**Background**

Builders of battery-driven carts, lifts and feeders want a wheel or spindle motor that needs only a supply and a bus cable, with no cabinet. The product is an integrated servo motor: a motor with its position sensor and drive in one unit. The buyer is a components maker with its own lines and tooling. It will sell the unit as a standard part and repair returns at its own benches, so the power and control electronics must be exchangeable with the motor itself still closed.

**Goals**

- 1 kW from 48 V: 3.18 N m at 3,000 rpm on 60% intermittent duty, 9.54 N m peak, 3,500 rpm top speed. It must also run on 24 to 60 V.
- Absolute position, including whole turns, kept while the main supply is off. The machine can provide a 3.6 V battery.
- CAN and RS-485, set-up by USB-C, two-channel safe torque off, and an output for a braking resistor.
- Bearing life of 20,000 h at 3,000 rpm under the full shaft loads.
- 10,000 units a year.

**Constraints**

- It bolts to the standard 80 mm servo face: pilot 70 h7, 3 mm high; four M6 screws on a 90 mm circle.
- The shaft is 19 h6 and reaches 35 mm from the flange face, with a 6 x 6 x 25 key and an M6 thread in its end. Run-out at the face and pilot is 0.08 mm at most (IEC 60072-1).
- Shaft loads: 392 N radial at 19.5 mm from the flange face, and 147 N axial.
- Room: 155 mm behind the flange face, 90 mm wide, and 150 mm high from the flange's lower edge with the power plug fitted. All connectors are reached from above.
- Mass: 2.9 kg.
- Indoors, IP20, -20 to 40 °C.
- The shaft and its seal must be protected in transit. No holding brake is needed.

---

**What the shaft asks for**

3.18 N m at 314 rad/s is 1,000 W, so the motor can drive the shaft directly. A 3:1 reducer would allow a smaller motor, but one that turns at 10,500 rpm for the same top speed, with gears to fit into the same 155 mm. I leave it out.

The radial load acts 31.5 mm in front of the front bearing's middle, and the bearings stand 89.5 mm apart. The front one carries 392 x (89.5 + 31.5) / 89.5 = 530 N, the rear one 138 N. I choose a 6204 in front and a 6202 behind. With the axial load and the preload, the 6204 sees an equivalent load of about 0.7 kN against a rating near 12.8 kN. That gives (12.8 / 0.7)³ = 6,100 million turns, or about 34,000 h at 3,000 rpm.

The 6204 takes axial load both ways. A pull goes from the shaft's collar through the bearing to a shoulder in the housing; a push goes through one circlip on the shaft and one in the bore. The 6202 floats, preloaded to about 50 N by a wave washer, so heat can lengthen the shaft freely.

The shaft is C45, turned and ground. Bending is 16 MPa under the front bearing and 14 MPa at the circlip groove, which is the sharper notch. Peak torque adds 7 MPa of shear there. Beside the key, 15.5 mm of steel sees 13 MPa of each. Together, with a notch factor of 4, they come to about 105 MPa, well below the 250 MPa or so that C45 bears in reversed bending.

**Where the drive goes**

Behind the motor is the obvious place. But the drive stack, from its base to the top of the power plug, is 49 mm high. Turned on end behind the rear cover's 125 mm face, it would reach 174 mm, against 155. On top, the unit ends at 140 mm and stands 133 mm high with the plug in.

I don't lay the drive flat on the motor, because the housing is the winding's heat sink. The drive stands on a neck at the rear shield, and its base plate lies 4 mm above the motor's top. The price is an overhang of 70 mm in front of the neck, so the base gets cast ridges and a keel.

The transistors' heat goes through the power board and a silicone pad, pressed from 1.5 to 1.15 mm, into the base. The pad alone has 0.00115 / (3 x 0.064 x 0.018) = 0.33 K/W if the whole pad works. The base's side walls are faced bare and meet ledges in the finned cover, about 2 mm wide and 64 mm long on each side, with thermal compound between.

**A full winding in 73 mm**

The mounting screws run past the body's corners, so these are grooved. With a 73 mm stator, the housing's thinnest wall, just before the bore's chamfer at the rear joint, is 1.9 mm. A 75 mm stator would leave 0.9 mm.

The rotor is 48 mm across its magnets and 55 mm long. Rated torque then asks for 3.18 / (2π x 0.024² x 0.055) = 16 kPa of shear in the gap, which surface magnets give. There are ten NdFeB arcs, 3 mm thick, bonded and wrapped in aramid. At 3,500 rpm each pulls outward with 0.0145 x 0.0225 x 367² = 44 N. The air gap over the wrap is 0.5 mm.

I use twelve slots and ten poles, with one coil on each tooth. In a one-piece core a needle would lay the wire through the slot, and needs a lane of about 3 mm. The coil sides are only 4 mm thick on average, so the lane would take a third of the copper. Instead the core is a star of teeth, open outward, and a separate yoke. Coils are wound on a mandrel, lined, and pushed on from outside with 0.4 mm between neighbours; then the yoke is pressed over. Bridges 0.5 mm thick hold the star together at the bore. They saturate and cost some flux, which I accept.

I estimate 0.14 N m per ampere, so 23 A rms at rated torque and about 70 A rms at peak. That is 99 A at the crest of the wave, and the bridge is for 100 A, so it has next to no margin. The teeth saturate at peak, so before release the current must be worked out with that, and a stronger bridge chosen if it passes 100 A. Each phase has two parallel paths, so a coil carries 11.5 A in two 0.85 mm wires: 10 A/mm². That is high, and suits 60% duty rather than continuous duty. At 3,500 rpm the no-load line voltage peaks at 0.14 / 3 x 367 x √6 = 42 V, under the 48 V supply. On 24 V the top speed falls below 2,000 rpm.

The yoke is shrunk into the housing, 0.09 mm tight. Aluminium outgrows steel by about 0.7 µm per kelvin on this diameter, so heat eats into the fit. A 3 mm pin in a groove backs it up: peak torque puts 9.54 / 0.0365 = 261 N on it, or 37 MPa in shear. But the sheets' tolerances allow a fit of only 0.04 mm, which is gone about 60 K above room temperature, and nothing then keeps the stack from sliding back. It needs closer sheets and a stop behind it before release.

**Castings and sheets**

The housing, rear shield, rear cover, drive base and drive cover are die cast in A380. An extrusion could make the housing's section, but the flange and bearing hub would be a second piece, with one more fit between pilot and shaft. As one casting, the stator and bearing bores are finished first and the pilot is turned true to them, within 0.03 mm. Each motor needs 110 sheets of each of three shapes, 3.3 million a year in all, so progressive dies stamp them from 0.5 mm electrical steel.

**Three phases and ten wires through the neck**

The drive must come off with the motor closed, so nothing is soldered across the neck. Four stamped copper rings behind the coils join the winding: one star point and three phases. Each phase ring has a tag bent rearward under the neck. A brass spacer stands on the tag, and a copper strap joins it to a terminal on the power board. All of it is screwed from above. A moulded bushing keeps the phases apart and gives the encoder's eight wires and the thermistor's two their own duct.

The controller works out each phase's heat from its current, but that can't show a blocked heat path, which could end in burns or a fire. So a thermistor is set in resin between the rear ends of two coils, through a hole in the ring carrier, and its two wires run to a plug of their own on the control board. The controller cuts the current back from 130 °C and off at 145 °C, below the 155 °C of the class F wire, and stops the motor if a thermistor wire breaks.

The encoder reads a magnet on the shaft's rear end. A turn counter runs from the machine's battery while the main supply is off; if the battery fails too, the turn count is lost. The control board stands 10 mm above the power board and carries the signal connectors, so every port faces up.

**Order of assembly**

The 47 mm front bearing passes through the 49.4 mm stator bore, so the stator is shrunk in first and bearing, circlip and rotor follow from behind. The shield closes the motor, with the thermistor's wires drawn up through its neck; then come the encoder and rear cover. The base, bushing, power board, spacers, straps, control board and cover go on from above. For a repair, that last group comes off in reverse. A soft cap covers the shaft and seal in transit.

**Against the brief**

- Rated and peak torque: to be tested. Peak torque takes nearly all of the bridge's 100 A, and I only estimate the copper loss, at about 60 W at rated torque.
- 3,500 rpm on 48 V: 42 V of back-EMF by estimate; to be tested under load. Running on 24 to 60 V: to be tested, with less speed at the low end.
- Shaft loads: met, about 105 MPa at most with the notch and peak torque, against about 250 MPa. Bearing life: met for fatigue, about 34,000 h against 20,000 h; the grease's life at working heat isn't shown and must be worked out.
- Room: met, at 140 of 155 mm long, 80 of 90 mm wide and 133 of 150 mm high. Connectors from above: met.
- Servo face, shaft, key and thread: met; a hub has 31 mm of the 19 mm diameter, up to a 20 mm shoulder. Run-out of 0.08 mm: to be tested.
- Mass: missed. I estimate 3.2 kg against 2.9 kg. A shorter stack would save the difference but give less torque per ampere, and the bridge has no current to spare, so release waits for the buyer's answer: is 3.2 kg acceptable?
- Position, buses, USB, safe torque off and braking output: the connectors are in place, but the circuits aren't in the model yet; they must be drawn, then tested.
- IP20: met; no gap round a connector or dial is wider than 1 mm, and the limit is 12.5 mm. -20 to 40 °C: to be tested.
- Exchange of electronics with the motor closed: met. Transit protection: met, by a 32 mm collar over the 30 mm seal.
- 10,000 a year: dies and moulds suit the repeated shapes, but the time to wind, line and fit 120,000 coils has yet to be worked out.

Besides the bridge's thin margin and the stator's fit in the housing, three weak spots remain. The thermistor lies at the coils' ends and between only two of the phases, so how far it trails the hottest wire has to be tested before release. Its wires cross about 1 mm below the end of a phase screw, and nothing holds them there yet. The screw could cut their insulation and put the phase's voltage on the control board, so before release they must be fastened clear of it. And the drive's overhang needs a vibration test.

design.py (build123d, millimetres) builds the pieces and their assembly, and ends with product, the parts list, where each made piece names the folder of its shop programs. Its other words: bodies: what moves as one, the first standing still; joins: how the copies of a body hold; joints: a tree, each at 0 in the pose drawn; holds_by: the pair that keeps a setting, or hand, or load; loose: taken away before the rest moves; cables: drawn only; order: each copy with the way it comes from, and how far; show: about six seconds of the product at work; stands: false if it is held, hung or bolted down; mounted: what a wall, door or bench holds; in_place: wound, tied or threaded where it sits; yearly: how many are made in a year; spec: the ratings, loads, sizes and flows of such a product; drives: what moves each axis; tolerances: datums, sizes and fits that matter, by piece. Part 1 of 2:

FILE: design.py
"""Integrated servo motor: 80 mm flange, 1 kW at 48 V, no brake, with its drive on top."""

from functools import cache
from math import cos, hypot, radians, sin, tan

from build123d import *


# Motor pieces are drawn along Z, which runs rearward from the flange face, with Y up.
# Drive pieces are drawn as they stand, with y from the flange face; the housing's z runs from the cover's lower edge, a board's from its underside.

# Flange and output end, to the 80 mm servo frame: pilot 70 h7, PCD 90, shaft 19 h6
frame = 80
axis_height = frame / 2
flange_t, flange_r = 8, 8
bolt_circle, bolt_hole, bolt_hole_edge = 90, 6.5, 0.2
pilot_d, pilot_h = 70, 3
pocket_r0, pocket_r1, pocket_depth, pocket_rib = 22, 30.5, 3.5, 10.4
shaft_d, shaft_out = 19, 35
shoulder_at, shoulder_lead = -pilot_h - 1, 0.15  # a hub stops on the shaft, clear of the pilot and the seal
end_thread, end_thread_depth, end_drill_depth = 6, 20, 24
key_w, key_len, key_depth, key_at = 6, 25, 3.5, -19.5  # DIN 6885 A
keyway_w, key_angle = key_w - 0.03, 225  # P9

# Body section and its three castings
shelf, end_shelf, ridge_r, groove_r = 25.8, 25.2, 5.6, 7.5
relief_at, relief_end = 41.7, 43
washer_room_r, washer_room_len = 6.3, 4  # for ISO 7089 M6 and a spring washer behind the flange
housing_end, shield_end, cover_end, motor_len = 94, 111, 125, 140
housing_draft, end_draft, end_inset = 0.55, 1.2, 0.2  # the sides taper for the die
housing_land, housing_land_inset = 4.5, 1.2
cover_land, cover_land_inset = 2, 0.7
fin_pitch, fin_count, fin_root, outer_fin, fin_draft, fin_edge_r = 9.4, 9, 2.3, 3.6, 2, 0.4
stock = 0.4  # on machined faces of castings

# Bearings and seals
front_bore, front_od, front_w, front_ring, front_at = 20, 47, 14, 28.6, 5  # 6204
rear_bore, rear_od, rear_w, rear_ring, rear_at = 15, 35, 11, 21.4, 96  # 6202
seal_od, seal_w, seal_lip_d, seal_lip_end, bearing_relief_d = 30, 5, 28.6, 3.2, 38
hub_d, hub_end = 53.4, 22.5
bore_clip_t, bore_groove_w, bore_groove_d = 1.75, 1.85, 49.5  # DIN 472 for 47
shaft_clip_t, shaft_groove_w, shaft_groove_d = 1.2, 1.3, 19  # DIN 471 for 20
wave_gap, rear_lip_d, rear_hub_d = 2.3, 26, 42
spigot_len, spigot_play, rear_spigot_d = 3.5, 0.03, 68
cord, o_groove_w, o_groove_depth, o_groove_at = 1, 1.4, 0.8, 1.5
lead_in = 0.5

# Rotor and stator
slots, poles = 12, 10
stack_at, sheet_t, sheets = 29, 0.5, 110
stack_len = sheet_t * sheets
stack_end = stack_at + stack_len
stator_od, stator_shrink, stator_bore = 73, 0.09, 49.4
tooth_w, slot_top, slot_floor, slot_r = 6.6, 25.7, 32.3, 0.4
bridge_w, bridge_t, tooth_seat_d, tooth_press, tooth_play = 3, 0.5, 66, 0.04, 0.05
clock_pin_d, clock_pin_len, clock_press, clock_at, clock_groove_w, clock_groove_at = 3, 4, 0.02, 80, 3.2, 35.3
core_bore, core_press, core_od, rotor_od, wrap_t = 22, 0.05, 42, 48, 0.2
magnet_angle, magnet_len, nib_w, nib_h = 31, stack_len - 0.6, 1.7, 0.6
balance_d, balance_t, balance_edge = 46, 2, 0.3
collar_d, rear_collar_d, shaft_end = 25, 19, 108.5
liner_t, liner_r, liner_over = 0.25, 0.3, 1
insulator_h, insulator_base, insulator_bar, insulator_peg = 6, 1, 2, 1.5
coil_gap, coil_build = 0.4, 3.6
lead_r, lead_d, lead_hole, eye_d = 31.2, 1.8, 2, 4.2
carrier_t, carrier_bore, carrier_od = 1, 49.6, 67.8
ring_bore, ring_od, ring_t, separator_t = 52.2, 58.6, 1, 0.5
carrier_at = stack_end + insulator_h
ring_at = [carrier_at + carrier_t + k * (ring_t + separator_t) for k in range(4)]  # star, U, V, W
phase_pitch, phase_at = 7.5, 100.6
tag_w, tag_y, tag_r, tag_hole = 5.6, 30.5, 1, 3.2
tag_end, tag_top = phase_at + tag_w / 2, axis_height + tag_y + ring_t

# Winding thermistor, between two coils that have no joint there
sensor_d, sensor_len, sensor_depth, sensor_angle, sensor_wire_d = 1.9, 4.2, 2.2, 45, 0.5
sensor_duct_x, sensor_run_z, sensor_socket_x = -4.4, 63, -8

# Encoder
holder_d, holder_len, holder_pilot_d, holder_pilot_len = 12, 6.5, 6, 2.5
holder_play, holder_seat_depth, holder_thread_depth, holder_drill_depth = 0.02, 3.5, 10, 12
sense_magnet_d, sense_magnet_t, magnet_play = 8, 2.5, 0.1
post_thread_depth, post_drill_depth = 5.5, 6.5
encoder_at, encoder_d, encoder_post_r, encoder_socket_y = 117.6, 60, 26, 17
encoder_window_y, encoder_notch_w, encoder_notch_y = 25.8, 12, 24
encoder_posts = [(encoder_post_r * cos(radians(a)), encoder_post_r * sin(radians(a))) for a in (30, 150, 270)]
encoder_wires, encoder_wire_pitch, encoder_wire_d, ribbon_at = 8, 1, 0.8, 105.7
cover_floor = 122.8

# M3 screws throughout
m3, m3_pitch, m3_drill, m3_clear, m3_bore, m3_bore_depth = 3, 0.5, 2.5, 3.4, 6, 3.3
m3_thread_depth, m3_drill_depth = 7.5, 9
shield_screws = [(sx * 20.2, sy * 35) for sx in (-1, 1) for sy in (-1, 1)]
cover_screws = [(sx * 33, sy * 19) for sx in (-1, 1) for sy in (-1, 1)]
shield_cores = [(y, x) for x, y in shield_screws]
ridge_cores = [(sx * 19.5, sy * 33.8) for sx in (-1, 1) for sy in (-1, 1)]

# Earth point, M4, for a ring lug DIN 46234 4-6 with its 8 mm tongue
m4, m4_pitch, m4_drill, earth_thread_depth, earth_drill_depth = 4, 0.7, 3.3, 8.5, 10
earth_screw, earth_seat, earth_seat_w, earth_fin_end, earth_lock_t = (11.7, -35), 0.2, 10, -28.5, 0.8

# Neck between shield and drive
neck_w, neck_top, gasket_t, keel_t = 41, 41, 0.5, 2.5
neck_at = (housing_end + shield_end) / 2
window_w, window_len = 23.4, 12.6
neck_screws = [(sx * 15, neck_at + sy * 3.7) for sx in (-1, 1) for sy in (-1, 1)]
neck_thread_depth, neck_drill_depth = 6.5, 7.5
spacer_d, spacer_bore, spacer_len, spacer_play = 5, 3.2, 22, 0.3
bushing_wall, bushing_flange, bushing_end_play, duct = 1, (20, 15.6, 1.2), 0.2, (10, 2.6)
board_rest, board_rest_at, board_rest_gap = (4.2, 1.6), (7.5, 106.2), 0.3

# Drive housing
drive_z = axis_height + neck_top + gasket_t + keel_t
drive_front, drive_step, drive_back, drive_fin_end = 23.5, 117.5, 126, 139
drive_h, drive_step_h, drive_corner_r, drive_edge_r = 24, 6, 3, 1
drive_wall, drive_roof, drive_draft, inner_draft, window_draft = 1.5, 2, 1, 2.1, 3
rail, rail_r = [(26, 0), (29.5, -2), (31, -2), (frame / 2, 0)], 2
drive_screws = [(sx * 35.5, y) for sx in (-1, 1) for y in (28, 92)]
recess_r, recess_depth, recess_edge_r, washer_t, lock_t = 4.4, 3.5, 1.2, 0.5, 0.6
base_t, base_play, post_seat, neck_pad_h = 2, 0.3, 11, 4
ledge_x = 35.5  # the base's side walls carry the bridge's heat to ledges of the finned cover
keel_from, keel_full = 40, 72
board_t, board_seat, pad_t, pad_gap, standoff_len = 1.6, 3.9, 1.5, 1.15, 10
pad_w, pad_len, pad_y = 64, 18, 67
standoffs = [(sx * 30, y) for sx in (-1, 1) for y in (38, 83)]
power_screws = [(sx * 19.5, 118) for sx in (-1, 1)]
board_hole = 3.2
power_z = drive_z + board_seat
power_top = power_z + board_t
control_z = power_top + standoff_len
control_top = control_z + board_t

# Ports
header_top, header_pitch, header_w, ear_len, ear_w, window_play = 110, 3.5, 10.4, 3.3, 7.4, 0.4
header_h = header_top - control_top
io_header, bus_header, sto_header = (3.1, 42.5, 0, 8), (12.3, 69, -90, 8), (12.3, 96, -90, 3)  # x, y, turn, columns
header_rows, header_hole = 5, 1.3
battery_at, battery_w, battery_len, battery_nuts = (-17.9, 41.7), 6, 17.4, 12
setup_x, dial_y, usb_y = -19.1, (65.5, 78.3), 88.5
dial_hole, dial_steps, switch_w, switch_h = 4.8, 16, 7.2, 3.6
usb_slot = (10.6, 5)
power_at, power_pitch, power_w, power_len, power_header_top = (0, 117.6), 7.5, 28.4, 10.6, 112.5
power_rows, power_hole = 5, 1.8
plug_w, plug_len, plug_h = 29.2, 12, 18.5
link_at, link_pitch, link_columns, link_hole = (0, 31.5), 2, 10, 0.8  # board connector
control_socket_y = 98
strap_reach, strap_fan, strap_w, strap_t, terminal_d, terminal_h = 10.8, 20, 6, 0.8, 6, 4
phase_posts = [(k * phase_pitch, phase_at) for k in (-1, 0, 1)]
terminals = [(k * (phase_pitch + strap_reach * sin(radians(strap_fan))), phase_at - strap_reach * cos(radians(k * strap_fan))) for k in (-1, 0, 1)]

# Shaft cap
cap_collar_d, cap_at, cap_wall, cap_draft, cap_ridge_w, cap_ridge_r = 32, -3.3, 1.4, 1, 8.8, 13.4
cap_edge_r = 0.6
cap_grip = 0.2  # a side, at the closed end
cap_mouth_d, cap_mouth_depth = 20.6, 1  # room for the shaft's shoulder

LOW = (Align.CENTER, Align.CENTER, Align.MIN)
HIGH = (Align.CENTER, Align.CENTER, Align.MAX)


def slope(degrees):
    return tan(radians(degrees))


def level(z):
    return Plane.XY.offset(z)


def turned(*points, rounded=(), radius=1):
    """A body of revolution about Z through (r, z) points; those numbered in rounded get the radius."""
    with BuildPart(mode=Mode.PRIVATE) as body:
        with BuildSketch(Plane.XZ) as section:
            Polygon(*points, align=None)
            if rounded:
                fillet([section.vertices().sort_by_distance(points[k])[0] for k in rounded], radius)
        revolve(axis=Axis.Z)
    return body.part


def tube(bore, outside, z0, z1):
    return turned((bore / 2, z0), (outside / 2, z0), (outside / 2, z1), (bore / 2, z1))


def tapped_hole(d, drill, thread_depth, drill_depth):
    """A blind thread down from the origin, plain at its major diameter."""
    return turned((0, 0), (0, -drill_depth - drill / 2 / slope(59)), (drill / 2, -drill_depth), (drill / 2, -thread_depth), (d / 2, -thread_depth), (d / 2, 0))


def rounded_outline(points, radius):
    with BuildSketch(mode=Mode.PRIVATE) as outline:
        Polygon(*points, align=None)
        fillet(outline.vertices(), radius)
    return outline.sketch


def body_section(inset=0, step=shelf):
    """The motor's section: a square whose corners are grooved for the mounting bolts."""
    half, step = frame / 2 - inset, step - inset
    with BuildSketch(mode=Mode.PRIVATE) as section:
        Rectangle(2 * half, 2 * step)
        Rectangle(2 * step, 2 * half)
        fillet([v for v in section.vertices() if abs(abs(v.X) - abs(v.Y)) < 1], groove_r + inset)
        fillet([v for v in section.vertices() if abs(abs(v.X) + abs(v.Y) - half - step) < 0.01], ridge_r - inset)
    return section.sketch


def body_block(inset, step, z0, z1, angle):
    """A length of that section, drafted rearward."""
    with BuildPart(mode=Mode.PRIVATE) as block:
        with BuildSketch(level(z0)):
            add(body_section(inset, step))
        extrude(amount=z1 - z0)
        draft([f for f in block.faces() if abs(f.normal_at().Z) < 0.5], level(z0), angle)
    return block.part


def land_cut(inset, step, z0, z1):
    """What the cutter takes off round a joint of the body."""
    with BuildPart(mode=Mode.PRIVATE) as cut:
        with BuildSketch(level(z0)):
            Rectangle(frame + 10, frame + 10)
            add(body_section(inset, step), mode=Mode.SUBTRACT)
        extrude(amount=z1 - z0)
    return cut.part


def fin_gaps(root, tip, edge):
    """The gaps between the cooling fins, as a sketch across x and along the motor."""
    lean = (tip - root) * slope(fin_draft)
    middles = [(k - fin_count // 2) * fin_pitch for k in range(1, fin_count - 1)]
    lefts = [-edge + outer_fin] + [x + fin_root / 2 for x in middles]
    rights = [x - fin_root / 2 for x in middles] + [edge - outer_fin]
    with BuildSketch(mode=Mode.PRIVATE) as gaps:
        for x0, x1 in zip(lefts, rights):
            Polygon((x0, root), (x1, root), (x1 + lean, tip), (x0 - lean, tip), align=None)
        fillet(gaps.vertices().group_by(Axis.Y)[0], 0.8)
    return gaps.sketch


# ---------------------------------------------------------------- motor castings


@cache
def ridge_relief():
    """The room behind one flange corner, where the ridges are cut back for the bolt's head and key."""
    with BuildPart(mode=Mode.PRIVATE) as relief:
        with BuildSketch(Plane.XZ):
            Polygon((relief_at, flange_t), (relief_at + 20, flange_t - 0.8), (relief_at + 20, relief_end + 5), (relief_at + 4, relief_end + 5), (relief_at, relief_end), align=None)
        extrude(amount=22, both=True)
    return relief.part


@cache
def washer_room():
    """The corner groove, opened out behind one bolt hole of the flange."""
    corner = bolt_circle / 2 * cos(radians(45)) - washer_room_r
    with BuildPart(mode=Mode.PRIVATE) as room:
        with BuildSketch(level(flange_t)) as plan:
            Polygon((corner, corner), (frame / 2 + 2, corner), (frame / 2 + 2, frame / 2 + 2), (corner, frame / 2 + 2), align=None)
            fillet(plan.vertices().sort_by_distance((corner, corner))[0], washer_room_r)
        extrude(amount=washer_room_len, dir=(0, 0, 1))
    return room.part


@cache
def cast_motor_housing():
    back = housing_end + stock
    bore, seat, hub = stator_od / 2 - 0.25, front_od / 2 - 0.4, hub_d / 2
    with BuildPart() as pockets:
        add(turned((pocket_r0, -pilot_h), (pocket_r1, -pilot_h), (pocket_r1 - 0.4, pocket_depth - pilot_h), (pocket_r0 + 2.5, pocket_depth - pilot_h), rounded=(2, 3), radius=0.8))
        for angle in (45, 135):
            with BuildSketch(Plane.YZ.rotated((0, 0, angle))):
                with Locations((0, -pilot_h)):
                    Polygon((-pocket_rib / 2, 0), (pocket_rib / 2, 0), (pocket_rib / 2 + 0.6, 4), (-pocket_rib / 2 - 0.6, 4), align=None)
            extrude(amount=frame / 2, both=True, mode=Mode.SUBTRACT)
    with BuildPart() as room:
        waist = bore - (back - hub_end) * slope(0.7)
        add(turned((0, -pilot_h), (seal_lip_d / 2 - 0.2, -pilot_h), (seal_lip_d / 2 - 0.7, seal_lip_end + stock), (bearing_relief_d / 2 - stock, seal_lip_end + stock),
                   (bearing_relief_d / 2 - 0.3, front_at + stock), (seat - 0.75, front_at + stock), (seat, hub_end), (hub, hub_end), (hub + 0.8, 2.8), (waist - 0.35, 2.8),
                   (waist, hub_end), (bore, back), (0, back), rounded=(5, 7, 8, 9)))
        with BuildSketch(level(2.5)):
            with PolarLocations(31, 4, 45):
                Rectangle(12, 3.4)
        extrude(amount=11, taper=3, mode=Mode.SUBTRACT)
    with BuildPart() as casting:
        with BuildSketch(level(flange_t)):
            RectangleRounded(frame, frame, flange_r)
        extrude(amount=flange_t + stock, dir=(0, 0, -1), taper=1.7)
        add(body_block(0, shelf, flange_t, back, housing_draft))
        with Locations((0, 0, -pilot_h)):
            Cone(pilot_d / 2 + 0.3, pilot_d / 2 + 0.6, pilot_h, align=LOW)
        with PolarLocations(0, 4, 45):
            add(ridge_relief(), mode=Mode.SUBTRACT)
        with PolarLocations(0, 4):
            add(washer_room(), mode=Mode.SUBTRACT)
        with Locations((0, 0, -stock)), PolarLocations(bolt_circle / 2, 4, 45):
            Cone(bolt_hole / 2 - 0.3, bolt_hole / 2 - 0.8, flange_t + stock, align=LOW, mode=Mode.SUBTRACT)
        add(pockets.part, mode=Mode.SUBTRACT)
        add(room.part, mode=Mode.SUBTRACT)
    return casting.part


def make_motor_housing():
    clip = front_at + front_w
    with BuildPart() as housing:
        add(cast_motor_housing())
        add(turned((pilot_d / 2 - lead_in, -pilot_h), (frame, -pilot_h), (frame, 0), (pilot_d / 2, 0), (pilot_d / 2, lead_in - pilot_h)), mode=Mode.SUBTRACT)
        # Seal seat, bearing seat, circlip groove and stator bore
        add(turned((0, -pilot_h), (seal_od / 2 + lead_in, -pilot_h), (seal_od / 2, lead_in - pilot_h), (seal_od / 2, seal_w - pilot_h), (seal_lip_d / 2, seal_w - pilot_h),
                   (seal_lip_d / 2, seal_lip_end), (bearing_relief_d / 2, seal_lip_end), (bearing_relief_d / 2, front_at), (front_od / 2, front_at), (front_od / 2, clip),
                   (bore_groove_d / 2, clip), (bore_groove_d / 2, clip + bore_groove_w), (front_od / 2, clip + bore_groove_w), (front_od / 2, hub_end - lead_in),
                   (front_od / 2 + lead_in, hub_end), (front_od / 2 + lead_in, stack_at), (stator_od / 2, stack_at), (stator_od / 2, housing_end - 0.8),
                   (stator_od / 2 + 0.4, housing_end), (frame, housing_end), (frame, housing_end + 2), (0, housing_end + 2)), mode=Mode.SUBTRACT)
        add(land_cut(housing_land_inset, shelf, housing_end - housing_land, housing_end), mode=Mode.SUBTRACT)
        with PolarLocations(bolt_circle / 2, 4, 45):
            Cylinder(bolt_hole / 2, flange_t, align=LOW, mode=Mode.SUBTRACT)
            Cone(bolt_hole / 2 + bolt_hole_edge, bolt_hole / 2, bolt_hole_edge, align=LOW, mode=Mode.SUBTRACT)
        with Locations((0, frame / 2, clock_at)):  # for the pin that clocks the stator, under the drive
            Cylinder((clock_pin_d - clock_press) / 2, 10, rotation=(90, 0, 0), mode=Mode.SUBTRACT)
        with Locations(level(housing_end)), Locations(*shield_screws):
            add(tapped_hole(m3, m3_drill, m3_thread_depth, m3_drill_depth), mode=Mode.SUBTRACT)
    return housing.part


shield_wall = shield_end - 3  # front face of the shield's web
shield_bore = 68.8
NECK = Plane((0, neck_top, 0), x_dir=(-1, 0, 0), z_dir=(0, 1, 0))  # its y runs along the motor


@cache
def neck_window():
    """The way for the bushing and the cored screw holes, down through the neck."""
    with BuildPart(mode=Mode.PRIVATE) as window:
        with BuildSketch(NECK.offset(1)):
            with Locations((0, neck_at)):
                RectangleRounded(window_w + 0.4, window_len + 0.2, 2)
        extrude(amount=11, dir=(0, -1, 0), taper=3)
        with Locations(NECK.offset(1)), Locations(*neck_screws):  # leads for the tap drill
            Cone(0.9, m3_drill / 2 + 0.03, 7, align=HIGH)
    return window.part


@cache
def cast_rear_shield():
    front, back, nose, tail = housing_end - stock, shield_end + stock, housing_end - spigot_len, shield_end + spigot_len
    seat, floor = rear_od / 2 - 0.4, rear_at + rear_w + wave_gap - stock
    with BuildPart() as room:
        add(turned((0, nose), (shield_bore / 2, nose), (shield_bore / 2 - 0.75, shield_wall), (rear_hub_d / 2 + 0.3, shield_wall), (rear_hub_d / 2 - 0.3, rear_at - 1),
                   (seat, rear_at - 1), (seat - 0.65, floor), (rear_lip_d / 2, floor), (rear_lip_d / 2 - 0.3, back), (0, back), rounded=(2, 3, 4, 6), radius=0.8))
        with BuildSketch(level(shield_wall + 0.5)):
            with PolarLocations(27.6, 6):
                Rectangle(16, 3.2)
        extrude(amount=7.5, dir=(0, 0, -1), taper=3.8, mode=Mode.SUBTRACT)
    with BuildPart() as casting:
        add(body_block(end_inset, end_shelf, front, back, end_draft))
        with BuildSketch(level(front)):  # neck
            with Locations((0, neck_top + stock + 0.4)):
                RectangleRounded(neck_w + 0.8, 9.5, 1, align=(Align.CENTER, Align.MAX))
        extrude(amount=back - front, taper=end_draft)
        # Spigots and the encoder's posts
        add(turned((0, nose), (stator_od / 2 + 0.3, nose), (stator_od / 2 + 0.6, front), (0, front)))
        add(turned((rear_spigot_d / 2 - 3, back), (rear_spigot_d / 2 + 0.6, back), (rear_spigot_d / 2 + 0.3, tail), (rear_spigot_d / 2 - 2.6, tail)))
        with Locations(level(back)), Locations(*encoder_posts):
            Cone(3.6, 3.1, encoder_at + stock - back, align=LOW)
        add(room.part, mode=Mode.SUBTRACT)
        with BuildSketch(level(back)):  # window for the encoder's plug
            with Locations((0, encoder_window_y)):
                RectangleRounded(14, 7, 1.5)
        extrude(amount=back - shield_wall, dir=(0, 0, -1), taper=5, mode=Mode.SUBTRACT)
        add(neck_window(), mode=Mode.SUBTRACT)
        with Locations(level(front)), Locations(*shield_cores):
            Cone(2, 1.5, 7.5, align=LOW, mode=Mode.SUBTRACT)
        with Locations(level(back)), Locations(*cover_screws):  # leads for the tap drill
            Cone(0.9, m3_drill / 2 + 0.03, 7, align=HIGH, mode=Mode.SUBTRACT)
        with Locations(*shield_screws):
            add(turned((0, front), (m3_clear / 2 - 0.1, front), (1.2, shield_end - m3_bore_depth + stock), (m3_bore / 2 - 0.5, shield_end - m3_bore_depth + stock), (m3_bore / 2 - 0.2, back), (0, back)), mode=Mode.SUBTRACT)
    return casting.part


def spigot_cut(d, face, way):
    """What the lathe takes off round a spigot with an O-ring groove; way is the side that it points to."""
    r = (d - spigot_play) / 2
    root, g0, g1 = d / 2 - o_groove_depth, o_groove_at - o_groove_w / 2, o_groove_at + o_groove_w / 2
    path = [(frame, 0), (r, 0), (r, g0), (root, g0), (root, g1), (r, g1), (r, spigot_len - lead_in), (r - lead_in, spigot_len), (frame, spigot_len)]
    return turned(*[(x, face + way * z) for x, z in path])


def make_rear_shield():
    floor = rear_at + rear_w + wave_gap
    with BuildPart() as shield:
        add(cast_rear_shield())
        add(spigot_cut(stator_od, housing_end, -1), mode=Mode.SUBTRACT)
        add(spigot_cut(rear_spigot_d, shield_end, 1), mode=Mode.SUBTRACT)
        add(turned((0, rear_at - 1), (rear_od / 2 + lead_in, rear_at - 1), (rear_od / 2, rear_at - 1 + lead_in), (rear_od / 2, floor), (0, floor)), mode=Mode.SUBTRACT)
        with Locations(level(encoder_at)):
            Cylinder(frame / 2, 2, align=LOW, mode=Mode.SUBTRACT)
            with Locations(*encoder_posts):
                add(tapped_hole(m3, m3_drill, post_thread_depth, post_drill_depth), mode=Mode.SUBTRACT)
        with Locations(level(shield_end)):
            with Locations(*shield_screws):
                Cylinder(m3_clear / 2, shield_end - housing_end, align=HIGH, mode=Mode.SUBTRACT)
                Cylinder(m3_bore / 2, m3_bore_depth, align=HIGH, mode=Mode.SUBTRACT)
            with Locations(*cover_screws):
                add(tapped_hole(m3, m3_drill, m3_thread_depth, m3_drill_depth), mode=Mode.SUBTRACT)
        with Locations(NECK):
            with Locations((0, neck_at)):
                Box(frame, frame, 3, align=LOW, mode=Mode.SUBTRACT)
            with Locations(*neck_screws):
                add(tapped_hole(m3, m3_drill, neck_thread_depth, neck_drill_depth), mode=Mode.SUBTRACT)
    return shield.part


@cache
def cast_rear_cover():
    front, bore = shield_end - stock, rear_spigot_d / 2 - 0.4
    with BuildPart() as casting:
        add(body_block(end_inset, end_shelf, front, motor_len, end_draft))
        with BuildSketch(Plane.XZ):
            add(fin_gaps(cover_end, motor_len, frame / 2 - 0.1))
        extrude(amount=frame, both=True, mode=Mode.SUBTRACT)
        fillet([e for e in casting.edges().group_by(Axis.Z)[-1].filter_by(Axis.Y) if abs(e.center().X) < frame / 2 - 2], fin_edge_r)
        with BuildSketch(level(cover_end)):  # one fin ends short of the earth point
            with Locations((fin_pitch, earth_fin_end)):
                Rectangle(fin_pitch, frame / 2, align=(Align.CENTER, Align.MAX))
        extrude(amount=motor_len - cover_end, taper=-fin_draft, mode=Mode.SUBTRACT)
        add(turned((0, front), (bore, front), (bore - 0.65, cover_floor), (0, cover_floor), rounded=(2,), radius=1.5), mode=Mode.SUBTRACT)
        with Locations(level(front)):  # the ridges are cored
            with Locations(*cover_screws):
                Cone(m3_clear / 2 - 0.05, 1.25, cover_end - front - 2, align=LOW, mode=Mode.SUBTRACT)
            with Locations(*ridge_cores):
                Cone(2, 1.4, cover_end - front - 2.5, align=LOW, mode=Mode.SUBTRACT)
    return casting.part


def make_rear_cover():
    bore, seat = rear_spigot_d / 2, shield_end + spigot_len + 0.5
    with BuildPart() as cover:
        add(cast_rear_cover())
        add(turned((0, shield_end - 1), (frame, shield_end - 1), (frame, shield_end), (bore + 0.4, shield_end), (bore, shield_end + 0.7), (bore, seat), (0, seat)), mode=Mode.SUBTRACT)
        add(land_cut(cover_land_inset, end_shelf, shield_end, shield_end + cover_land), mode=Mode.SUBTRACT)
        with Locations(level(cover_end)):
            with Locations(*cover_screws):
                Cylinder(m3_clear / 2, cover_end - shield_end, align=HIGH, mode=Mode.SUBTRACT)
            with Locations(earth_screw):
                add(tapped_hole(m4, m4_drill, earth_thread_depth, earth_drill_depth), mode=Mode.SUBTRACT)
        with BuildSketch(level(cover_end - earth_seat)):  # bare metal for the earth lug, open to the lower edge
            with Locations((earth_screw[0], earth_screw[1] - earth_seat_w / 2)):
                SlotCenterToCenter(earth_seat_w, earth_seat_w, rotation=90)
        extrude(amount=1, mode=Mode.SUBTRACT)
    return cover.part


# ---------------------------------------------------------------- rotor

core_at, core_end = stack_at - balance_t, stack_end + balance_t
bearing_grip = 0.01  # k6 seats


def shaft_steps():
    """Each diameter of the shaft with where it starts and ends, from the output end."""
    return [(shaft_d, -shaft_out, shoulder_at), (front_bore + bearing_grip, shoulder_at, front_at + front_w), (collar_d, front_at + front_w, core_at),
            (core_bore + core_press, core_at, core_end + 1), (rear_collar_d, core_end + 1, rear_at), (rear_bore + bearing_grip, rear_at, shaft_end)]


def make_shaft():
    profile = [(0, -shaft_out)]
    for k, (d, z0, z1) in enumerate(shaft_steps()):  # each step has a chamfer on the end that faces away from the collar
        profile += [(d / 2 - (shoulder_lead if k else lead_in), z0), (d / 2, z0 + lead_in)] if k < 2 else [(d / 2, z0)]
        profile += [(d / 2, z1 - lead_in), (d / 2 - lead_in, z1)] if k > 2 else [(d / 2, z1)]
    profile = [p for p, q in zip(profile, [None] + profile) if q is None or hypot(p[0] - q[0], p[1] - q[1]) > 0.02]
    with BuildPart() as shaft:
        add(turned(*profile, (0, shaft_end)))
        add(tube(shaft_groove_d, collar_d, front_at - shaft_groove_w, front_at), mode=Mode.SUBTRACT)
        with BuildSketch(Plane.YZ.offset(shaft_d / 2 - key_depth)):
            with Locations((0, key_at)):
                SlotCenterToCenter(key_len - key_w, keyway_w, rotation=90)
        extrude(amount=key_w, mode=Mode.SUBTRACT)
        with Locations(Location((0, 0, -shaft_out), (180, 0, 0))):
            add(tapped_hole(end_thread, 5, end_thread_depth, end_drill_depth), mode=Mode.SUBTRACT)
            Cone(2.5, 3.4, 0.9, align=HIGH, mode=Mode.SUBTRACT)
        with Locations(level(shaft_end)):  # seat and thread for the magnet holder
            add(tapped_hole(m3, m3_drill, holder_thread_depth, holder_drill_depth), mode=Mode.SUBTRACT)
            Cylinder(holder_pilot_d / 2, holder_seat_depth, align=HIGH, mode=Mode.SUBTRACT)
    return shaft.part


def make_key():
    with BuildPart() as key:
        with BuildSketch(Plane.YZ):
            SlotOverall(key_len, key_w, rotation=90)
        extrude(amount=key_w)
    return key.part


def make_rotor_lamination():
    with BuildPart() as sheet:
        with BuildSketch():
            Circle(core_od / 2)
            with PolarLocations(core_od / 2, poles, 180 / poles):  # nibs space the magnets
                RectangleRounded(2 * nib_h, nib_w, 0.3)
            Circle(core_bore / 2, mode=Mode.SUBTRACT)
        extrude(amount=sheet_t)
    return sheet.part


def make_rotor_magnet():
    with BuildPart() as magnet:
        with BuildSketch(Plane.XZ.rotated((0, 0, -magnet_angle / 2))):
            with Locations((core_od / 2, 0)):
                Rectangle((rotor_od - core_od) / 2, magnet_len, align=Align.MIN)
        revolve(axis=Axis.Z, revolution_arc=magnet_angle)
    return magnet.part


def make_rotor_wrap():
    return tube(rotor_od, rotor_od + 2 * wrap_t, 0, magnet_len)


def make_balance_ring():
    bore, rim, edge = core_bore / 2, balance_d / 2, balance_edge
    return turned((bore + edge, 0), (rim, 0), (rim, balance_t), (bore + edge, balance_t), (bore, balance_t - edge), (bore, edge))


holder_seat = holder_len - sense_magnet_t  # floor of the magnet's pocket
sink_d, sink_below = 6.8, 0.2


def make_magnet_holder():
    pilot, pocket = (holder_pilot_d - holder_play) / 2, (sense_magnet_d + magnet_play) / 2
    return turned((m3_clear / 2, -holder_pilot_len), (pilot - 0.3, -holder_pilot_len), (pilot, 0.3 - holder_pilot_len), (pilot, 0), (holder_d / 2, 0),
                  (holder_d / 2, holder_len - 0.3), (holder_d / 2 - 0.3, holder_len), (pocket, holder_len), (pocket, holder_seat),
                  (sink_d / 2 + sink_below, holder_seat), (m3_clear / 2, holder_seat - sink_below - (sink_d - m3_clear) / 2))


def make_sense_magnet():
    with BuildPart() as magnet:
        Cylinder(sense_magnet_d / 2, sense_magnet_t, align=LOW)
    return magnet.part


def make_shaft_cap():
    """Its mouth is at the origin, its ridge covers the key, and its taper stretches over the end of the shaft."""
    depth = shaft_out + cap_at
    grip = shaft_d / 2 - cap_grip + depth * slope(cap_draft)
    ridge = cap_ridge_r + depth * slope(cap_draft) / 2
    with BuildPart() as cap:
        Cylinder(cap_collar_d / 2, cap_wall, align=HIGH)
        for wall, length, mode in ((cap_wall, depth + cap_wall, Mode.ADD), (0, depth, Mode.SUBTRACT)):
            with BuildSketch():
                Circle(grip + wall)
            extrude(amount=length, dir=(0, 0, -1), taper=cap_draft, mode=mode)
            with BuildSketch():
                Rectangle(ridge - cap_wall + wall + 0.1, cap_ridge_w + 2 * (wall - cap_wall) + 0.6, align=(Align.MIN, Align.CENTER))
            extrude(amount=length, dir=(0, 0, -1), taper=cap_draft / 2, mode=mode)
        Cylinder(cap_mouth_d / 2, cap_mouth_depth, align=HIGH, mode=Mode.SUBTRACT)
        fillet(cap.faces().sort_by(Axis.Z)[0].edges(), cap_edge_r)
        fillet(cap.faces().filter_by_position(Axis.Z, -cap_wall - 0.01, -cap_wall + 0.01)[0].inner_wires()[0].edges(), cap_edge_r)
    return cap.part


# ---------------------------------------------------------------- stator


# The core is a star of teeth and a yoke round it. The slots open outward, so the coils are wound on a mandrel,
# pushed over the teeth from outside, and shut in when the yoke is pressed on.

half_pitch = 180 / slots


def slot_outline():
    """A slot of the star along +X, as corners (x, y, radius): the bridge, a tooth's tip, and its flank out past the rim."""
    tip = slot_top * slope(half_pitch) - bridge_w / 2 / cos(radians(half_pitch))
    on_tooth = [(slot_top, tip, 0.3), (slot_top, tooth_w / 2, slot_r), (tooth_seat_d / 2 + 1, tooth_w / 2, slot_r)]
    side = [(stator_bore / 2 + bridge_t, -bridge_w / 2, slot_r)] + [(*tuple(Vector(u, v).rotate(Axis.Z, -half_pitch))[:2], r) for u, v, r in on_tooth]
    return side + [(x, -y, r) for x, y, r in reversed(side)]


@cache
def slot_pattern():
    with BuildSketch(mode=Mode.PRIVATE) as slot:
        Polygon(*[c[:2] for c in slot_outline()], align=None)
        for x, y, radius in slot_outline():
            fillet(slot.vertices().sort_by_distance((x, y))[0], radius)
    with BuildSketch(mode=Mode.PRIVATE) as pattern:
        with PolarLocations(0, slots, half_pitch):
            add(slot.sketch)
    return pattern.sketch


def make_stator_lamination():
    """The star: twelve teeth, held together at the bore by thin bridges that saturate."""
    rim = (tooth_seat_d + tooth_press) / 2
    with BuildPart() as sheet:
        with BuildSketch() as star:
            Circle(rim)
            add(slot_pattern(), mode=Mode.SUBTRACT)
            fillet([v for v in star.vertices() if hypot(v.X, v.Y) > rim - 0.01 and abs(v.Y) > 1], slot_r)
            Circle(stator_bore / 2, mode=Mode.SUBTRACT)
        extrude(amount=sheet_t)
    return sheet.part


def make_yoke_lamination():
    """A notch takes the end of each tooth; the groove on top runs over the housing's pin."""
    with BuildSketch() as room:
        with PolarLocations(slot_floor, slots):
            Rectangle(4, tooth_w + 2 * tooth_play)
        Circle(tooth_seat_d / 2, mode=Mode.INTERSECT)
        RegularPolygon(slot_floor, slots, major_radius=False, rotation=half_pitch)
        fillet([v for v in room.vertices() if abs(v.Y) > 1], sheet_t / 2)
    with BuildPart() as sheet:
        with BuildSketch():
            Circle((stator_od + stator_shrink) / 2)
            add(room.sketch, mode=Mode.SUBTRACT)
            with Locations((0, clock_groove_at)):
                RectangleRounded(clock_groove_w, 4, sheet_t / 2, align=(Align.CENTER, Align.MIN), mode=Mode.SUBTRACT)
        extrude(amount=sheet_t)
    return sheet.part


def make_clock_pin():
    r = clock_pin_d / 2
    return turned((0, 0), (r - 0.3, 0), (r, 0.3), (r, clock_pin_len - 0.3), (r - 0.3, clock_pin_len), (0, clock_pin_len))


liner_len = stack_len + 2 * liner_over
coil_from, coil_to, coil_window = slot_top + liner_t, slot_floor - tooth_play - liner_t, tooth_w + 2 * (tooth_play + liner_t)


def coil_side(u):
    """How far a coil reaches to each side of its tooth's middle, at u along the tooth."""
    return u * slope(half_pitch) - coil_gap / 2


def liner_path():
    """The liner's outer face: a channel round one side of the coil on the tooth along +X."""
    flank, floor = coil_window / 2 - liner_t, coil_to + liner_t
    return [(floor, coil_side(floor)), (floor, flank), (slot_top, flank), (slot_top, coil_side(slot_top))]


def make_slot_liner():
    with BuildPart() as liner:
        with BuildSketch():
            with BuildLine():
                FilletPolyline(*liner_path(), radius=liner_r + liner_t)
                offset(amount=liner_t, side=Side.RIGHT)
            make_face()
        extrude(amount=liner_len / 2, both=True)
    return liner.part


insulator_reach = slot_floor - 0.3


def make_end_insulator():
    guard = slot_top - stator_bore / 2 - 0.05
    with BuildPart() as insulator:
        with BuildSketch():
            RegularPolygon(slot_top, slots, major_radius=False, rotation=half_pitch)
            with PolarLocations(insulator_reach, slots):
                Rectangle(insulator_reach - slot_top + 1, tooth_w, align=(Align.MAX, Align.CENTER))
            Circle(stator_bore / 2, mode=Mode.SUBTRACT)
        extrude(amount=insulator_base)
        with BuildSketch(level(insulator_base)):  # guards keep the coils out of the bore
            with PolarLocations(slot_top - guard / 2, slots):
                Rectangle(guard, 10.8)
        extrude(amount=insulator_h - insulator_base, taper=0.55)
        with BuildPart(mode=Mode.PRIVATE) as bar:  # the coil's end lies on a bevelled bar
            with BuildSketch(Plane.YZ.offset(slot_top - 0.3)):
                with Locations((0, insulator_base)):
                    Trapezoid(tooth_w, insulator_bar - insulator_base, 50, align=(Align.CENTER, Align.MIN))
            extrude(amount=insulator_reach - slot_top + 0.3)
        with PolarLocations(0, slots):
            add(bar.part)
        with BuildSketch():  # pegs enter the slots over the bridges, and set it true to the teeth
            with PolarLocations(stator_bore / 2 + bridge_t + 0.1, slots, half_pitch):
                RectangleRounded(0.9, bridge_w - 0.3, slot_r, align=(Align.MIN, Align.CENTER))
        extrude(amount=-insulator_peg)
    return insulator.part


def make_coil(ring_level, side):
    """A tooth's coil about the stack's middle: its lead goes to the ring at that level, its tail to the neighbour on that side.

    Its 13 turns of two wires lie in layers of 6, 6, 6, 6 and 2. The two coils of a pair go opposite ways round,
    and so does every second pair, so the opposite pairs of a phase work in parallel.
    """
    turn, middle = stack_len / 2 + insulator_bar, stack_at + stack_len / 2
    with BuildPart() as coil:
        for u, build in ((coil_from, coil_build - 0.4), (coil_to, coil_build)):
            with BuildSketch(Plane.YZ.offset(u)):
                RectangleRounded(2 * coil_side(u), 2 * (turn + build), build + 1)
        loft()
        with BuildSketch(Plane.YZ):
            RectangleRounded(coil_window, 2 * turn, 1)
        extrude(amount=stator_od, mode=Mode.SUBTRACT)
        chamfer([edge for face in coil.faces().filter_by(Axis.X) for wire in face.inner_wires() for edge in wire.edges()], liner_r)
        with Locations((lead_r, 0, turn + 1)):
            Cylinder(lead_d / 2, ring_level + ring_t + 0.4 - middle - turn - 1, align=LOW)
        with Locations(Rotation(0, 0, side * half_pitch)), Locations((29, 0, turn + 0.6)):
            Cylinder(lead_d / 2, 3, rotation=(side * 90, 0, 0), align=LOW)
    return coil.part


def make_phase_coil():
    return make_coil(ring_at[3], 1)


def make_star_coil():
    return make_coil(ring_at[0], -1)


def make_ring_carrier():
    bore, collar, top = carrier_bore / 2, ring_bore / 2 - 0.15, ring_at[3] + ring_t - carrier_at
    with BuildPart() as carrier:
        add(turned((bore, 0), (carrier_od / 2, 0), (carrier_od / 2, carrier_t), (collar, carrier_t), (collar - 0.05, top), (bore + 0.06, top)))
        with PolarLocations(lead_r, slots):
            Cylinder(lead_hole / 2, carrier_t, align=LOW, mode=Mode.SUBTRACT)
        with PolarLocations(lead_r, 1, sensor_angle):  # for the thermistor
            Cylinder(lead_hole / 2, carrier_t, align=LOW, mode=Mode.SUBTRACT)
    return carrier.part


star_eyes = range(30, 390, 60)
phase_eyes = {"U": (60, 240), "V": (0, 180), "W": (120, 300)}
phase_tag_x = {"U": -phase_pitch, "V": 0, "W": phase_pitch}
phase_level = {"U": ring_at[1], "V": ring_at[2], "W": ring_at[3]}


def ring_blank(eyes):
    """A copper ring with an eye for each coil lead that it takes."""
    with BuildSketch(mode=Mode.PRIVATE) as blank:
        Circle(ring_od / 2)
        for angle in eyes:
            with PolarLocations(lead_r - 1.5, 1, angle):
                SlotCenterToCenter(3, eye_d)
            with PolarLocations(lead_r, 1, angle):
                Circle(lead_hole / 2, mode=Mode.SUBTRACT)
        Circle(ring_bore / 2, mode=Mode.SUBTRACT)
    return blank.sketch


def make_star_ring():
    with BuildPart() as ring:
        extrude(ring_blank(star_eyes), amount=ring_t)
    return ring.part


def make_phase_ring(phase):
    """Its tag is bent rearward under the neck, and is screwed to the phase's spacer from above."""
    top = tag_end - phase_level[phase]
    with BuildPart() as ring:
        extrude(ring_blank(phase_eyes[phase]), amount=ring_t)
        with BuildSketch(Plane.YZ.offset(phase_tag_x[phase])) as tag:
            Polygon((ring_bore / 2 + 0.5, 0), (tag_y + ring_t, 0), (tag_y + ring_t, top), (tag_y, top), (tag_y, ring_t), (ring_bore / 2 + 0.5, ring_t), align=None)
            fillet(tag.vertices().sort_by_distance((tag_y, ring_t))[0], tag_r)
            fillet(tag.vertices().sort_by_distance((tag_y + ring_t, 0))[0], tag_r + ring_t)
        extrude(amount=tag_w / 2, both=True)
        with Locations((phase_tag_x[phase], tag_y, phase_at - phase_level[phase])):
            Cylinder(tag_hole / 2, 3 * ring_t, rotation=(90, 0, 0), mode=Mode.SUBTRACT)
    return ring.part


def make_phase_ring_u():
    return make_phase_ring("U")


def make_phase_ring_v():
    return make_phase_ring("V")


def make_phase_ring_w():
    return make_phase_ring("W")


separator_bore, separator_od = ring_bore - 0.1, ring_od + 0.6


def make_ring_separator():
    return tube(separator_bore, separator_od, 0, separator_t)


# ---------------------------------------------------------------- drive housing


def drive_plan(inset=0):
    """The drive's outline at its lower edge, with the rear corners cut off."""
    half, front, back = frame / 2 - inset, drive_front + inset, drive_back - inset
    side = drive_step - inset * slope(22.5)
    corners = [(half, front), (half, side), (half - back + side, back)]
    with BuildSketch(mode=Mode.PRIVATE) as plan:
        Polygon(*corners, *[(-x, y) for x, y in reversed(corners)], align=None)
        fillet(plan.vertices().group_by(Axis.Y)[0], drive_corner_r - inset)
    return plan.sketch


def rails(y0, y1):
    """The two ridges along the drive's underside."""
    with BuildPart(mode=Mode.PRIVATE) as both:
        with BuildSketch(Plane.XZ.offset(-y1)) as section:
            Polygon(*rail, align=None)
            fillet(section.vertices().group_by(Axis.Y)[0], rail_r)
            mirror(about=Plane.YZ)
        extrude(amount=y1 - y0, dir=(0, -1, 0))
    return both.part


def header_plan(columns, play=0):
    length = columns * header_pitch + 0.8
    with BuildSketch(mode=Mode.PRIVATE) as plan:
        Rectangle(length + 2 * play, header_w + 2 * play)
        with Locations((0, (header_w - ear_w) / 2)):
            Rectangle(length + 2 * ear_len + 2 * play, ear_w + 2 * play)
    return plan.sketch


@cache
def port_windows():
    """All that opens through the cover's roof, drafted from below."""
    with BuildPart(mode=Mode.PRIVATE) as windows:
        with BuildSketch(level(drive_h - drive_roof)):
            for x, y, turn, columns in (io_header, bus_header, sto_header):
                with Locations(Location((x, y), turn)):
                    add(header_plan(columns, window_play))
            with Locations(battery_at):
                Rectangle(battery_w + 2 * window_play, battery_len + 2 * window_play)
            with Locations(power_at):
                RectangleRounded(power_w + 2 * window_play, power_len + 2 * window_play, 0.5)
            with Locations((setup_x, usb_y)):
                SlotOverall(*usb_slot)
            with Locations(*[(setup_x, y) for y in dial_y]):
                Circle(dial_hole / 2)
            offset(amount=drive_roof * slope(window_draft), kind=Kind.INTERSECTION)
        extrude(amount=drive_roof, taper=window_draft)
    return windows.part


def side_strips(inside):
    """Along each side of the drive, from the front screw to the rear one."""
    (_, front), (_, back) = drive_screws[:2]
    with BuildSketch(mode=Mode.PRIVATE) as strips:
        with Locations((0, (front + back) / 2)), GridLocations(2 * inside + 6, 1, 2, 1):
            Rectangle(6, back - front)
    return strips.sketch


@cache
def drive_room():
    """The hollow of the cover, less its four screw posts and the two ledges between them."""
    roof = drive_h - drive_roof
    with BuildPart(mode=Mode.PRIVATE) as room:
        extrude(drive_plan(drive_wall), amount=roof, taper=inner_draft)
        with Locations(*drive_screws):
            with Locations((0, 0, post_seat)):
                Cone(3.9, 4.5, roof - post_seat, align=LOW, mode=Mode.SUBTRACT)
            with Locations((0, 0, roof - recess_depth)):
                Cone(recess_r + 1.6, recess_r + 1.9, recess_depth, align=LOW, mode=Mode.SUBTRACT)
        with BuildSketch(level(post_seat)):
            add(side_strips(ledge_x + 0.2))
        extrude(amount=roof - post_seat, taper=-inner_draft, mode=Mode.SUBTRACT)
    return room.part


@cache
def cast_drive_cover():
    floor = drive_h - recess_depth
    with BuildPart() as cover:
        with BuildSketch() as plan:
            with Locations((0, drive_front)):
                Rectangle(frame, drive_fin_end - drive_front, align=(Align.CENTER, Align.MIN))
            fillet(plan.vertices().group_by(Axis.Y)[0], drive_corner_r)
            fillet(plan.vertices().group_by(Axis.Y)[-1], 1.6)
        extrude(amount=drive_h, taper=drive_draft)
        with BuildSketch(level(floor)) as recesses:
            for x, y in drive_screws:
                with Locations((x + (5 if x > 0 else -5), y - 5 * (y < neck_at / 2))):
                    RectangleRounded(10 + 2 * recess_r, 2 * recess_r + 10 * (y < neck_at / 2), recess_r - 0.01)
        extrude(amount=recess_depth, taper=-5, mode=Mode.SUBTRACT)
        outside = lambda p: abs(p.X) > frame / 2 - 0.5 or p.Y < drive_front + 0.5
        fillet([e for e in cover.edges().filter_by_position(Axis.Z, floor + 1, drive_h - 1) if outside(e.center())], recess_edge_r)
        fillet(cover.faces().sort_by(Axis.Z)[-1].edges(), drive_edge_r)
        with BuildSketch(level(drive_step_h)):
            add(fin_gaps(drive_back, drive_fin_end + 1, frame / 2 + 0.2))
        extrude(amount=drive_h, taper=-0.8, mode=Mode.SUBTRACT)
        fillet([e for e in cover.edges(Select.LAST).group_by(Axis.Z)[-1].filter_by(Axis.X) if e.center().Y < drive_back], fin_edge_r)
        with BuildPart(mode=Mode.PRIVATE) as step:  # the fins end above the lower edge
            with Locations((0, drive_step, 0)):
                Box(2 * frame, frame, drive_step_h, align=(Align.CENTER, Align.MIN, Align.MIN))
            with BuildSketch(level(drive_step_h)):
                add(drive_plan(-0.25))
            extrude(amount=drive_step_h, dir=(0, 0, -1), taper=2.2, mode=Mode.SUBTRACT)
        add(step.part, mode=Mode.SUBTRACT)
        with BuildPart(mode=Mode.PRIVATE) as feet:  # the front wall closes the ends of the base's ridges
            add(rails(drive_front, drive_front + drive_wall))
            extrude(drive_plan(), amount=3, dir=(0, 0, -1), mode=Mode.INTERSECT)
        add(feet.part)
        add(drive_room(), mode=Mode.SUBTRACT)
        add(port_windows(), mode=Mode.SUBTRACT)
        with BuildSketch(level(drive_h)):  # a tick for each step of the address dials
            with Locations(*[(setup_x, y) for y in dial_y]), PolarLocations(4.2, dial_steps):
                Rectangle(1.3, 0.5)
        extrude(amount=-0.2, mode=Mode.SUBTRACT)
    return cover.part


def make_drive_cover():
    with BuildPart() as cover:
        add(cast_drive_cover())
        with Locations(*drive_screws):
            with Locations((0, 0, post_seat)):
                Cylinder(m3_clear / 2, drive_h, align=LOW, mode=Mode.SUBTRACT)
    return cover.part


neck_pad = (8.4, 15)  # one for each pair of the neck's screws


@cache
def cast_drive_base():
    inset = drive_wall + base_play
    with BuildPart() as base:
        extrude(drive_plan(inset), amount=base_t)
        with BuildSketch(level(base_t)):  # land under the transistors, with a rim round the pad
            with Locations((0, pad_y)):
                RectangleRounded(pad_w + 4, pad_len + 4, 4)
        extrude(amount=board_seat - pad_gap / 2 - base_t, taper=10)
        with BuildSketch(level(board_seat - pad_gap)):
            with Locations((0, pad_y)):
                RectangleRounded(pad_w + 0.4, pad_len + 0.4, 2.2)
        extrude(amount=pad_gap, taper=-10, mode=Mode.SUBTRACT)
        with BuildSketch(level(base_t)):
            with Locations(*[(x, neck_at) for x, _ in neck_screws[::2]]):
                RectangleRounded(*neck_pad, 3)
        extrude(amount=neck_pad_h - base_t, taper=5)
        with Locations(*standoffs, *power_screws):
            Cone(3.6, 3.2, board_seat + stock, align=LOW)
        with Locations(*drive_screws):
            Cone(3.9, 3.3, post_seat + stock, align=LOW)
        with BuildSketch(level(base_t)):
            add(side_strips(ledge_x))
        extrude(amount=post_seat + stock - base_t, taper=inner_draft)
        extrude(drive_plan(inset), amount=post_seat + stock, taper=inner_draft - 0.5, mode=Mode.INTERSECT)
        with BuildPart(mode=Mode.PRIVATE) as ridges:
            add(rails(drive_front, drive_step))
            for z, half, y0, y1 in ((0, rail[2][0], keel_from, shield_end + 5), (-keel_t, rail[1][0], keel_full, shield_end + 1)):  # the keel carries the overhang
                with BuildSketch(level(z)):
                    with Locations((0, y0)):
                        Rectangle(2 * half, y1 - y0, align=(Align.CENTER, Align.MIN))
            loft()
            with Locations(*power_screws):
                Cone(3.2, 3.6, 2, align=HIGH)
            extrude(drive_plan(inset), amount=3, dir=(0, 0, -1), mode=Mode.INTERSECT)
        add(ridges.part)
        with BuildSketch(level(-keel_t)):
            with Locations((0, neck_at)):
                RectangleRounded(window_w, window_len, 2)
        extrude(amount=neck_pad_h + keel_t, taper=-3, mode=Mode.SUBTRACT)
    return base.part


def make_drive_base():
    with BuildPart() as base:
        add(cast_drive_base())
        split(bisect_by=level(post_seat), keep=Keep.BOTTOM)
        with Locations(level(board_seat)), Locations(*standoffs, *power_screws):
            Cylinder(4, 2 * stock, align=LOW, mode=Mode.SUBTRACT)
        with Locations(*standoffs, *power_screws):
            Cylinder(m3 / 2, 2 * board_seat, mode=Mode.SUBTRACT)
        with Locations(level(post_seat)), Locations(*drive_screws):
            add(tapped_hole(m3, m3_drill, m3_thread_depth, m3_drill_depth), mode=Mode.SUBTRACT)
        with Locations(*neck_screws):
            Cylinder(m3_clear / 2, 2 * neck_pad_h, mode=Mode.SUBTRACT)
    return base.part


gasket_size = (neck_w, shield_end - housing_end)

def make_neck_gasket():
    with BuildPart() as gasket:
        with BuildSketch():
            RectangleRounded(*gasket_size, 1)
            RectangleRounded(window_w, window_len, 2, mode=Mode.SUBTRACT)
            with Locations(*[(x, y - neck_at) for x, y in neck_screws]):
                Circle(m3_clear / 2, mode=Mode.SUBTRACT)
        extrude(amount=gasket_t)
    return gasket.part


bushing_z = drive_z + base_t


def make_neck_bushing():
    """Lines the neck: a bore for each phase's spacer, and a duct for the encoder's and thermistor's wires. Its flange lies on the base."""
    bore = spacer_d + spacer_play
    up, down = tag_top + spacer_len - bushing_end_play - bushing_z, bushing_z - tag_top - bushing_end_play
    with BuildSketch() as plan:
        with Locations((0, phase_at)):
            SlotCenterToCenter(2 * phase_pitch, bore + 2 * bushing_wall + 0.2)
        with Locations((0, ribbon_at - 0.5)):
            RectangleRounded(duct[0] + 2 * bushing_wall + 0.4, duct[1] + 2 * bushing_wall + 1.4, 1.2)
    with BuildPart() as bushing:
        extrude(plan.sketch, amount=up, dir=(0, 0, 1), taper=0.55)
        extrude(plan.sketch, amount=down, dir=(0, 0, -1), taper=0.55)
        with BuildSketch():
            with Locations((0, neck_at)):
                RectangleRounded(*bushing_flange[:2], 2)
        extrude(amount=bushing_flange[2])
        with BuildSketch(level(-down)):  # ribs part the tags
            with Locations((0, phase_at)), GridLocations(phase_pitch, 1, 2, 1):
                RectangleRounded(phase_pitch - tag_w - 0.6, tag_w, 0.4)
        extrude(amount=3, dir=(0, 0, -1), taper=3)
        with BuildSketch():  # a rib backs the control board behind the STO header, and keeps its pins off the phase screws
            with Locations(board_rest_at):
                RectangleRounded(*board_rest, 0.4)
        extrude(amount=control_z - board_rest_gap - bushing_z, taper=0.55)
        for way, length in ((1, up), (-1, down)):  # the ways widen toward both ends
            with BuildSketch():
                with Locations(*phase_posts):
                    Circle(bore / 2 - 0.08)
                with Locations((0, ribbon_at)):
                    RectangleRounded(duct[0] - 0.2, duct[1] - 0.2, 0.2)
            extrude(amount=length, dir=(0, 0, way), taper=-0.55, mode=Mode.SUBTRACT)
    return bushing.part


def make_phase_strap():
    """Joins a spacer, at the origin, to its terminal on the power board; with a screw at each end it can't turn."""
    with BuildPart() as strap:
        with BuildSketch():
            with Locations((0, -strap_reach / 2)):
                SlotCenterToCenter(strap_reach, strap_w, rotation=90)
                with GridLocations(1, strap_reach, 1, 2):
                    Circle(m3_clear / 2, mode=Mode.SUBTRACT)
        extrude(amount=strap_t)
    return strap.part


def make_thermal_pad():
    with BuildPart() as pad:
        with BuildSketch():
            RectangleRounded(pad_w, pad_len, 2)
        extrude(amount=pad_t)
    return pad.part


# ---------------------------------------------------------------- boards


def mirrored(points):
    return points + [(-x, y) for x, y in reversed(points)]


def grid(at, columns, rows, pitch, row_pitch, turn=0):
    """The pins of a header, column by column."""
    spots = [Vector((c - (columns - 1) / 2) * pitch, (r - (rows - 1) / 2) * row_pitch) for c in range(columns) for r in range(rows)]
    return [tuple(Vector(at) + spot.rotate(Axis.Z, turn))[:2] for spot in spots]


def header_pins(header):
    x, y, turn, columns = header
    return grid((x, y), columns, 2, header_pitch, header_rows, turn)


power_outline = mirrored([(29, 27), (35, 34), (35, 86.5), (31, 86.5), (31, 97), (36.5, 97), (36.5, 117), (30, 123.5)])
power_cutout = mirrored([(20, housing_end + 0.3), (20, shield_end - 0.3)])
control_outline = [(29.5, 27.5), (34, 33.5), (34, 87), (21.5, 87), (21.5, 107), (6, 107), (6, 104), (-21.5, 104), (-21.5, 96), (-28, 96), (-28, 87), (-34, 87), (-34, 33.5), (-29.5, 27.5)]
board_corner_r, terminal_hole = 1, 3.4
power_pins = grid(power_at, 4, 2, power_pitch, power_rows)
link_pins = grid(link_at, link_columns, 2, link_pitch, link_pitch)
battery_pins = grid(battery_at, 2, 1, header_pitch, 0, 90)
usb_legs, usb_hole = grid((setup_x, usb_y), 2, 2, 4.8, 4.3), 0.7


def bare_board(outline, *holes):
    with BuildPart() as board:
        with BuildSketch():
            add(outline)
            for d, spots in holes:
                with Locations(*spots):
                    Circle(d / 2, mode=Mode.SUBTRACT)
        extrude(amount=board_t, dir=(0, 0, 1))
    return board.part


def make_power_board():
    outline = rounded_outline(power_outline, board_corner_r) - rounded_outline(power_cutout, board_corner_r)
    return bare_board(outline, (board_hole, standoffs + power_screws), (power_hole, power_pins), (link_hole, link_pins), (terminal_hole, terminals))


def make_control_board():
    pins = header_pins(io_header) + header_pins(bus_header) + header_pins(sto_header) + battery_pins
    return bare_board(rounded_outline(control_outline, board_corner_r), (board_hole, standoffs), (header_hole, pins), (link_hole, link_pins), (usb_hole, usb_legs))


def encoder_outline():
    with BuildSketch(mode=Mode.PRIVATE) as outline:
        Circle(encoder_d / 2)
        with Locations((0, encoder_notch_y)):
            RectangleRounded(encoder_notch_w, encoder_d / 2, board_corner_r, align=(Align.CENTER, Align.MIN), mode=Mode.SUBTRACT)
    return outline.sketch


def make_encoder_board():
    """Its parts are on top, which faces the magnet; the wires pass its notch to a socket on its back."""
    return bare_board(encoder_outline(), (board_hole, encoder_posts))


# ---------------------------------------------------------------- bought parts

pin_len = board_t + 0.5


def make_header(columns):
    """Double-row header, 3.5 pitch, with a locking ear at each end."""
    with BuildPart() as header:
        extrude(header_plan(columns), amount=header_h)
        with BuildSketch(level(header_h)):
            with GridLocations(header_pitch, 4.7, columns, 2):
                RectangleRounded(2.9, 3.9, 0.8)
            with GridLocations(1, 3.4, 1, 2):
                Rectangle((columns - 1) * header_pitch, 1.2)
            with Locations((0, 2.3)), GridLocations(columns * header_pitch + 4, 1, 2, 1):
                Circle(1.1)
        extrude(amount=-7, mode=Mode.SUBTRACT)
        with Locations((0, 0, -pin_len)), GridLocations(header_pitch, header_rows, columns, 2):
            Box(0.8, 0.8, pin_len + header_h - 2, align=LOW)
    return header.part


nut_d, nut_len = 3.6, 4


def make_battery_header():
    with BuildPart() as header:
        Box(battery_w, battery_len, header_h, align=LOW)
        with Locations(level(header_h)):
            with GridLocations(1, header_pitch, 1, 2):
                Box(battery_w - 1.4, 3, 7, align=HIGH, mode=Mode.SUBTRACT)
            with GridLocations(1, battery_nuts, 1, 2):
                Cylinder(nut_d / 2, nut_len, align=HIGH, mode=Mode.SUBTRACT)
        with Locations((0, 0, -pin_len)), GridLocations(1, header_pitch, 1, 2):
            Box(0.8, 0.8, pin_len + header_h - 2, align=LOW)
    return header.part


def make_header_nut():
    return turned((1, -nut_len), (nut_d / 2, -nut_len), (nut_d / 2, 0), (1.3, 0), (1, -0.3))


tongue, plug_grip = (5.6, 7.6, 9), 0.06


def make_power_header():
    height = power_header_top - power_top
    with BuildPart() as header:
        with BuildSketch():
            RectangleRounded(power_w, power_len, 0.4)
        extrude(amount=height)
        with Locations(level(height)), GridLocations(power_pitch - 0.3, 1, 4, 1):
            Box(*tongue, align=HIGH, mode=Mode.SUBTRACT)
        with Locations((0, -power_len / 2, height)), GridLocations(power_pitch, 1, 3, 1):  # guides of the latch
            Box(1.9, 1.2, 4, align=HIGH, mode=Mode.SUBTRACT)
        with GridLocations(power_pitch, power_rows, 4, 2):
            Box(1.2, 1.2, pin_len, align=HIGH)
    return header.part


button, button_y, peg_d, peg_z = (4.6, 3.6), -3.6, 1.7, 16.5


def make_power_plug():
    with BuildPart() as plug:
        with BuildSketch():
            RectangleRounded(plug_w, plug_len, 0.5)
        extrude(amount=plug_h)
        with GridLocations(power_pitch - 0.3, 1, 4, 1):
            Box(tongue[0] + plug_grip, *tongue[1:], align=HIGH)
        with GridLocations(power_pitch, 1, 4, 1):
            with Locations((0, button_y, plug_h)):
                Box(*button, 4, align=HIGH, mode=Mode.SUBTRACT)
            with Locations((0, 2.4, plug_h)):  # wire entries
                Cylinder(2.7, 12, align=HIGH, mode=Mode.SUBTRACT)
            with Locations((0, -plug_len / 2, 2.2)):
                Box(2.2, 1.2, 2, mode=Mode.SUBTRACT)
        with GridLocations(2 * power_pitch, 1, 2, 1), Locations((0, -plug_len / 2, peg_z)):
            Cylinder(peg_d / 2, 1.6, rotation=(90, 0, 0), mode=Mode.SUBTRACT)
    return plug.part


def make_plug_button():
    with BuildPart() as lever:
        with Locations((0, 0, -4)):
            Box(*button, 6.2, align=LOW)
        chamfer(lever.edges().group_by(Axis.Z)[-1].filter_by(Axis.X), 0.6)
        with Locations((0, 0, 2.2)):
            Box(button[0], 1, 0.7, align=HIGH, mode=Mode.SUBTRACT)
    return lever.part


def make_plug_latch():
    """A ribbed thumb plate on three legs; its back is at y = 0."""
    with BuildPart() as latch:
        with BuildSketch(Plane.XZ) as plate:
            Polygon(*mirrored([(9.2, 4.8), (10.6, 9.6), (10.2, 11.4), (8.4, 13)]), align=None)
            fillet(plate.vertices(), 0.8)
        extrude(amount=2, dir=(0, -1, 0))
        with GridLocations(power_pitch, 1, 3, 1):
            with Locations((0, -0.5, 0.2)):
                Box(1.8, 1, 5, align=LOW)
        with Locations(*[(0, -2, 6 + 1.1 * k) for k in range(5)]):
            Box(24, 0.5, 0.4, mode=Mode.SUBTRACT)
        with Locations((0, -2, 13)), GridLocations(5.4, 1, 4, 1):
            Box(3.2, 1.6, 1.4, align=HIGH, mode=Mode.SUBTRACT)
    return latch.part
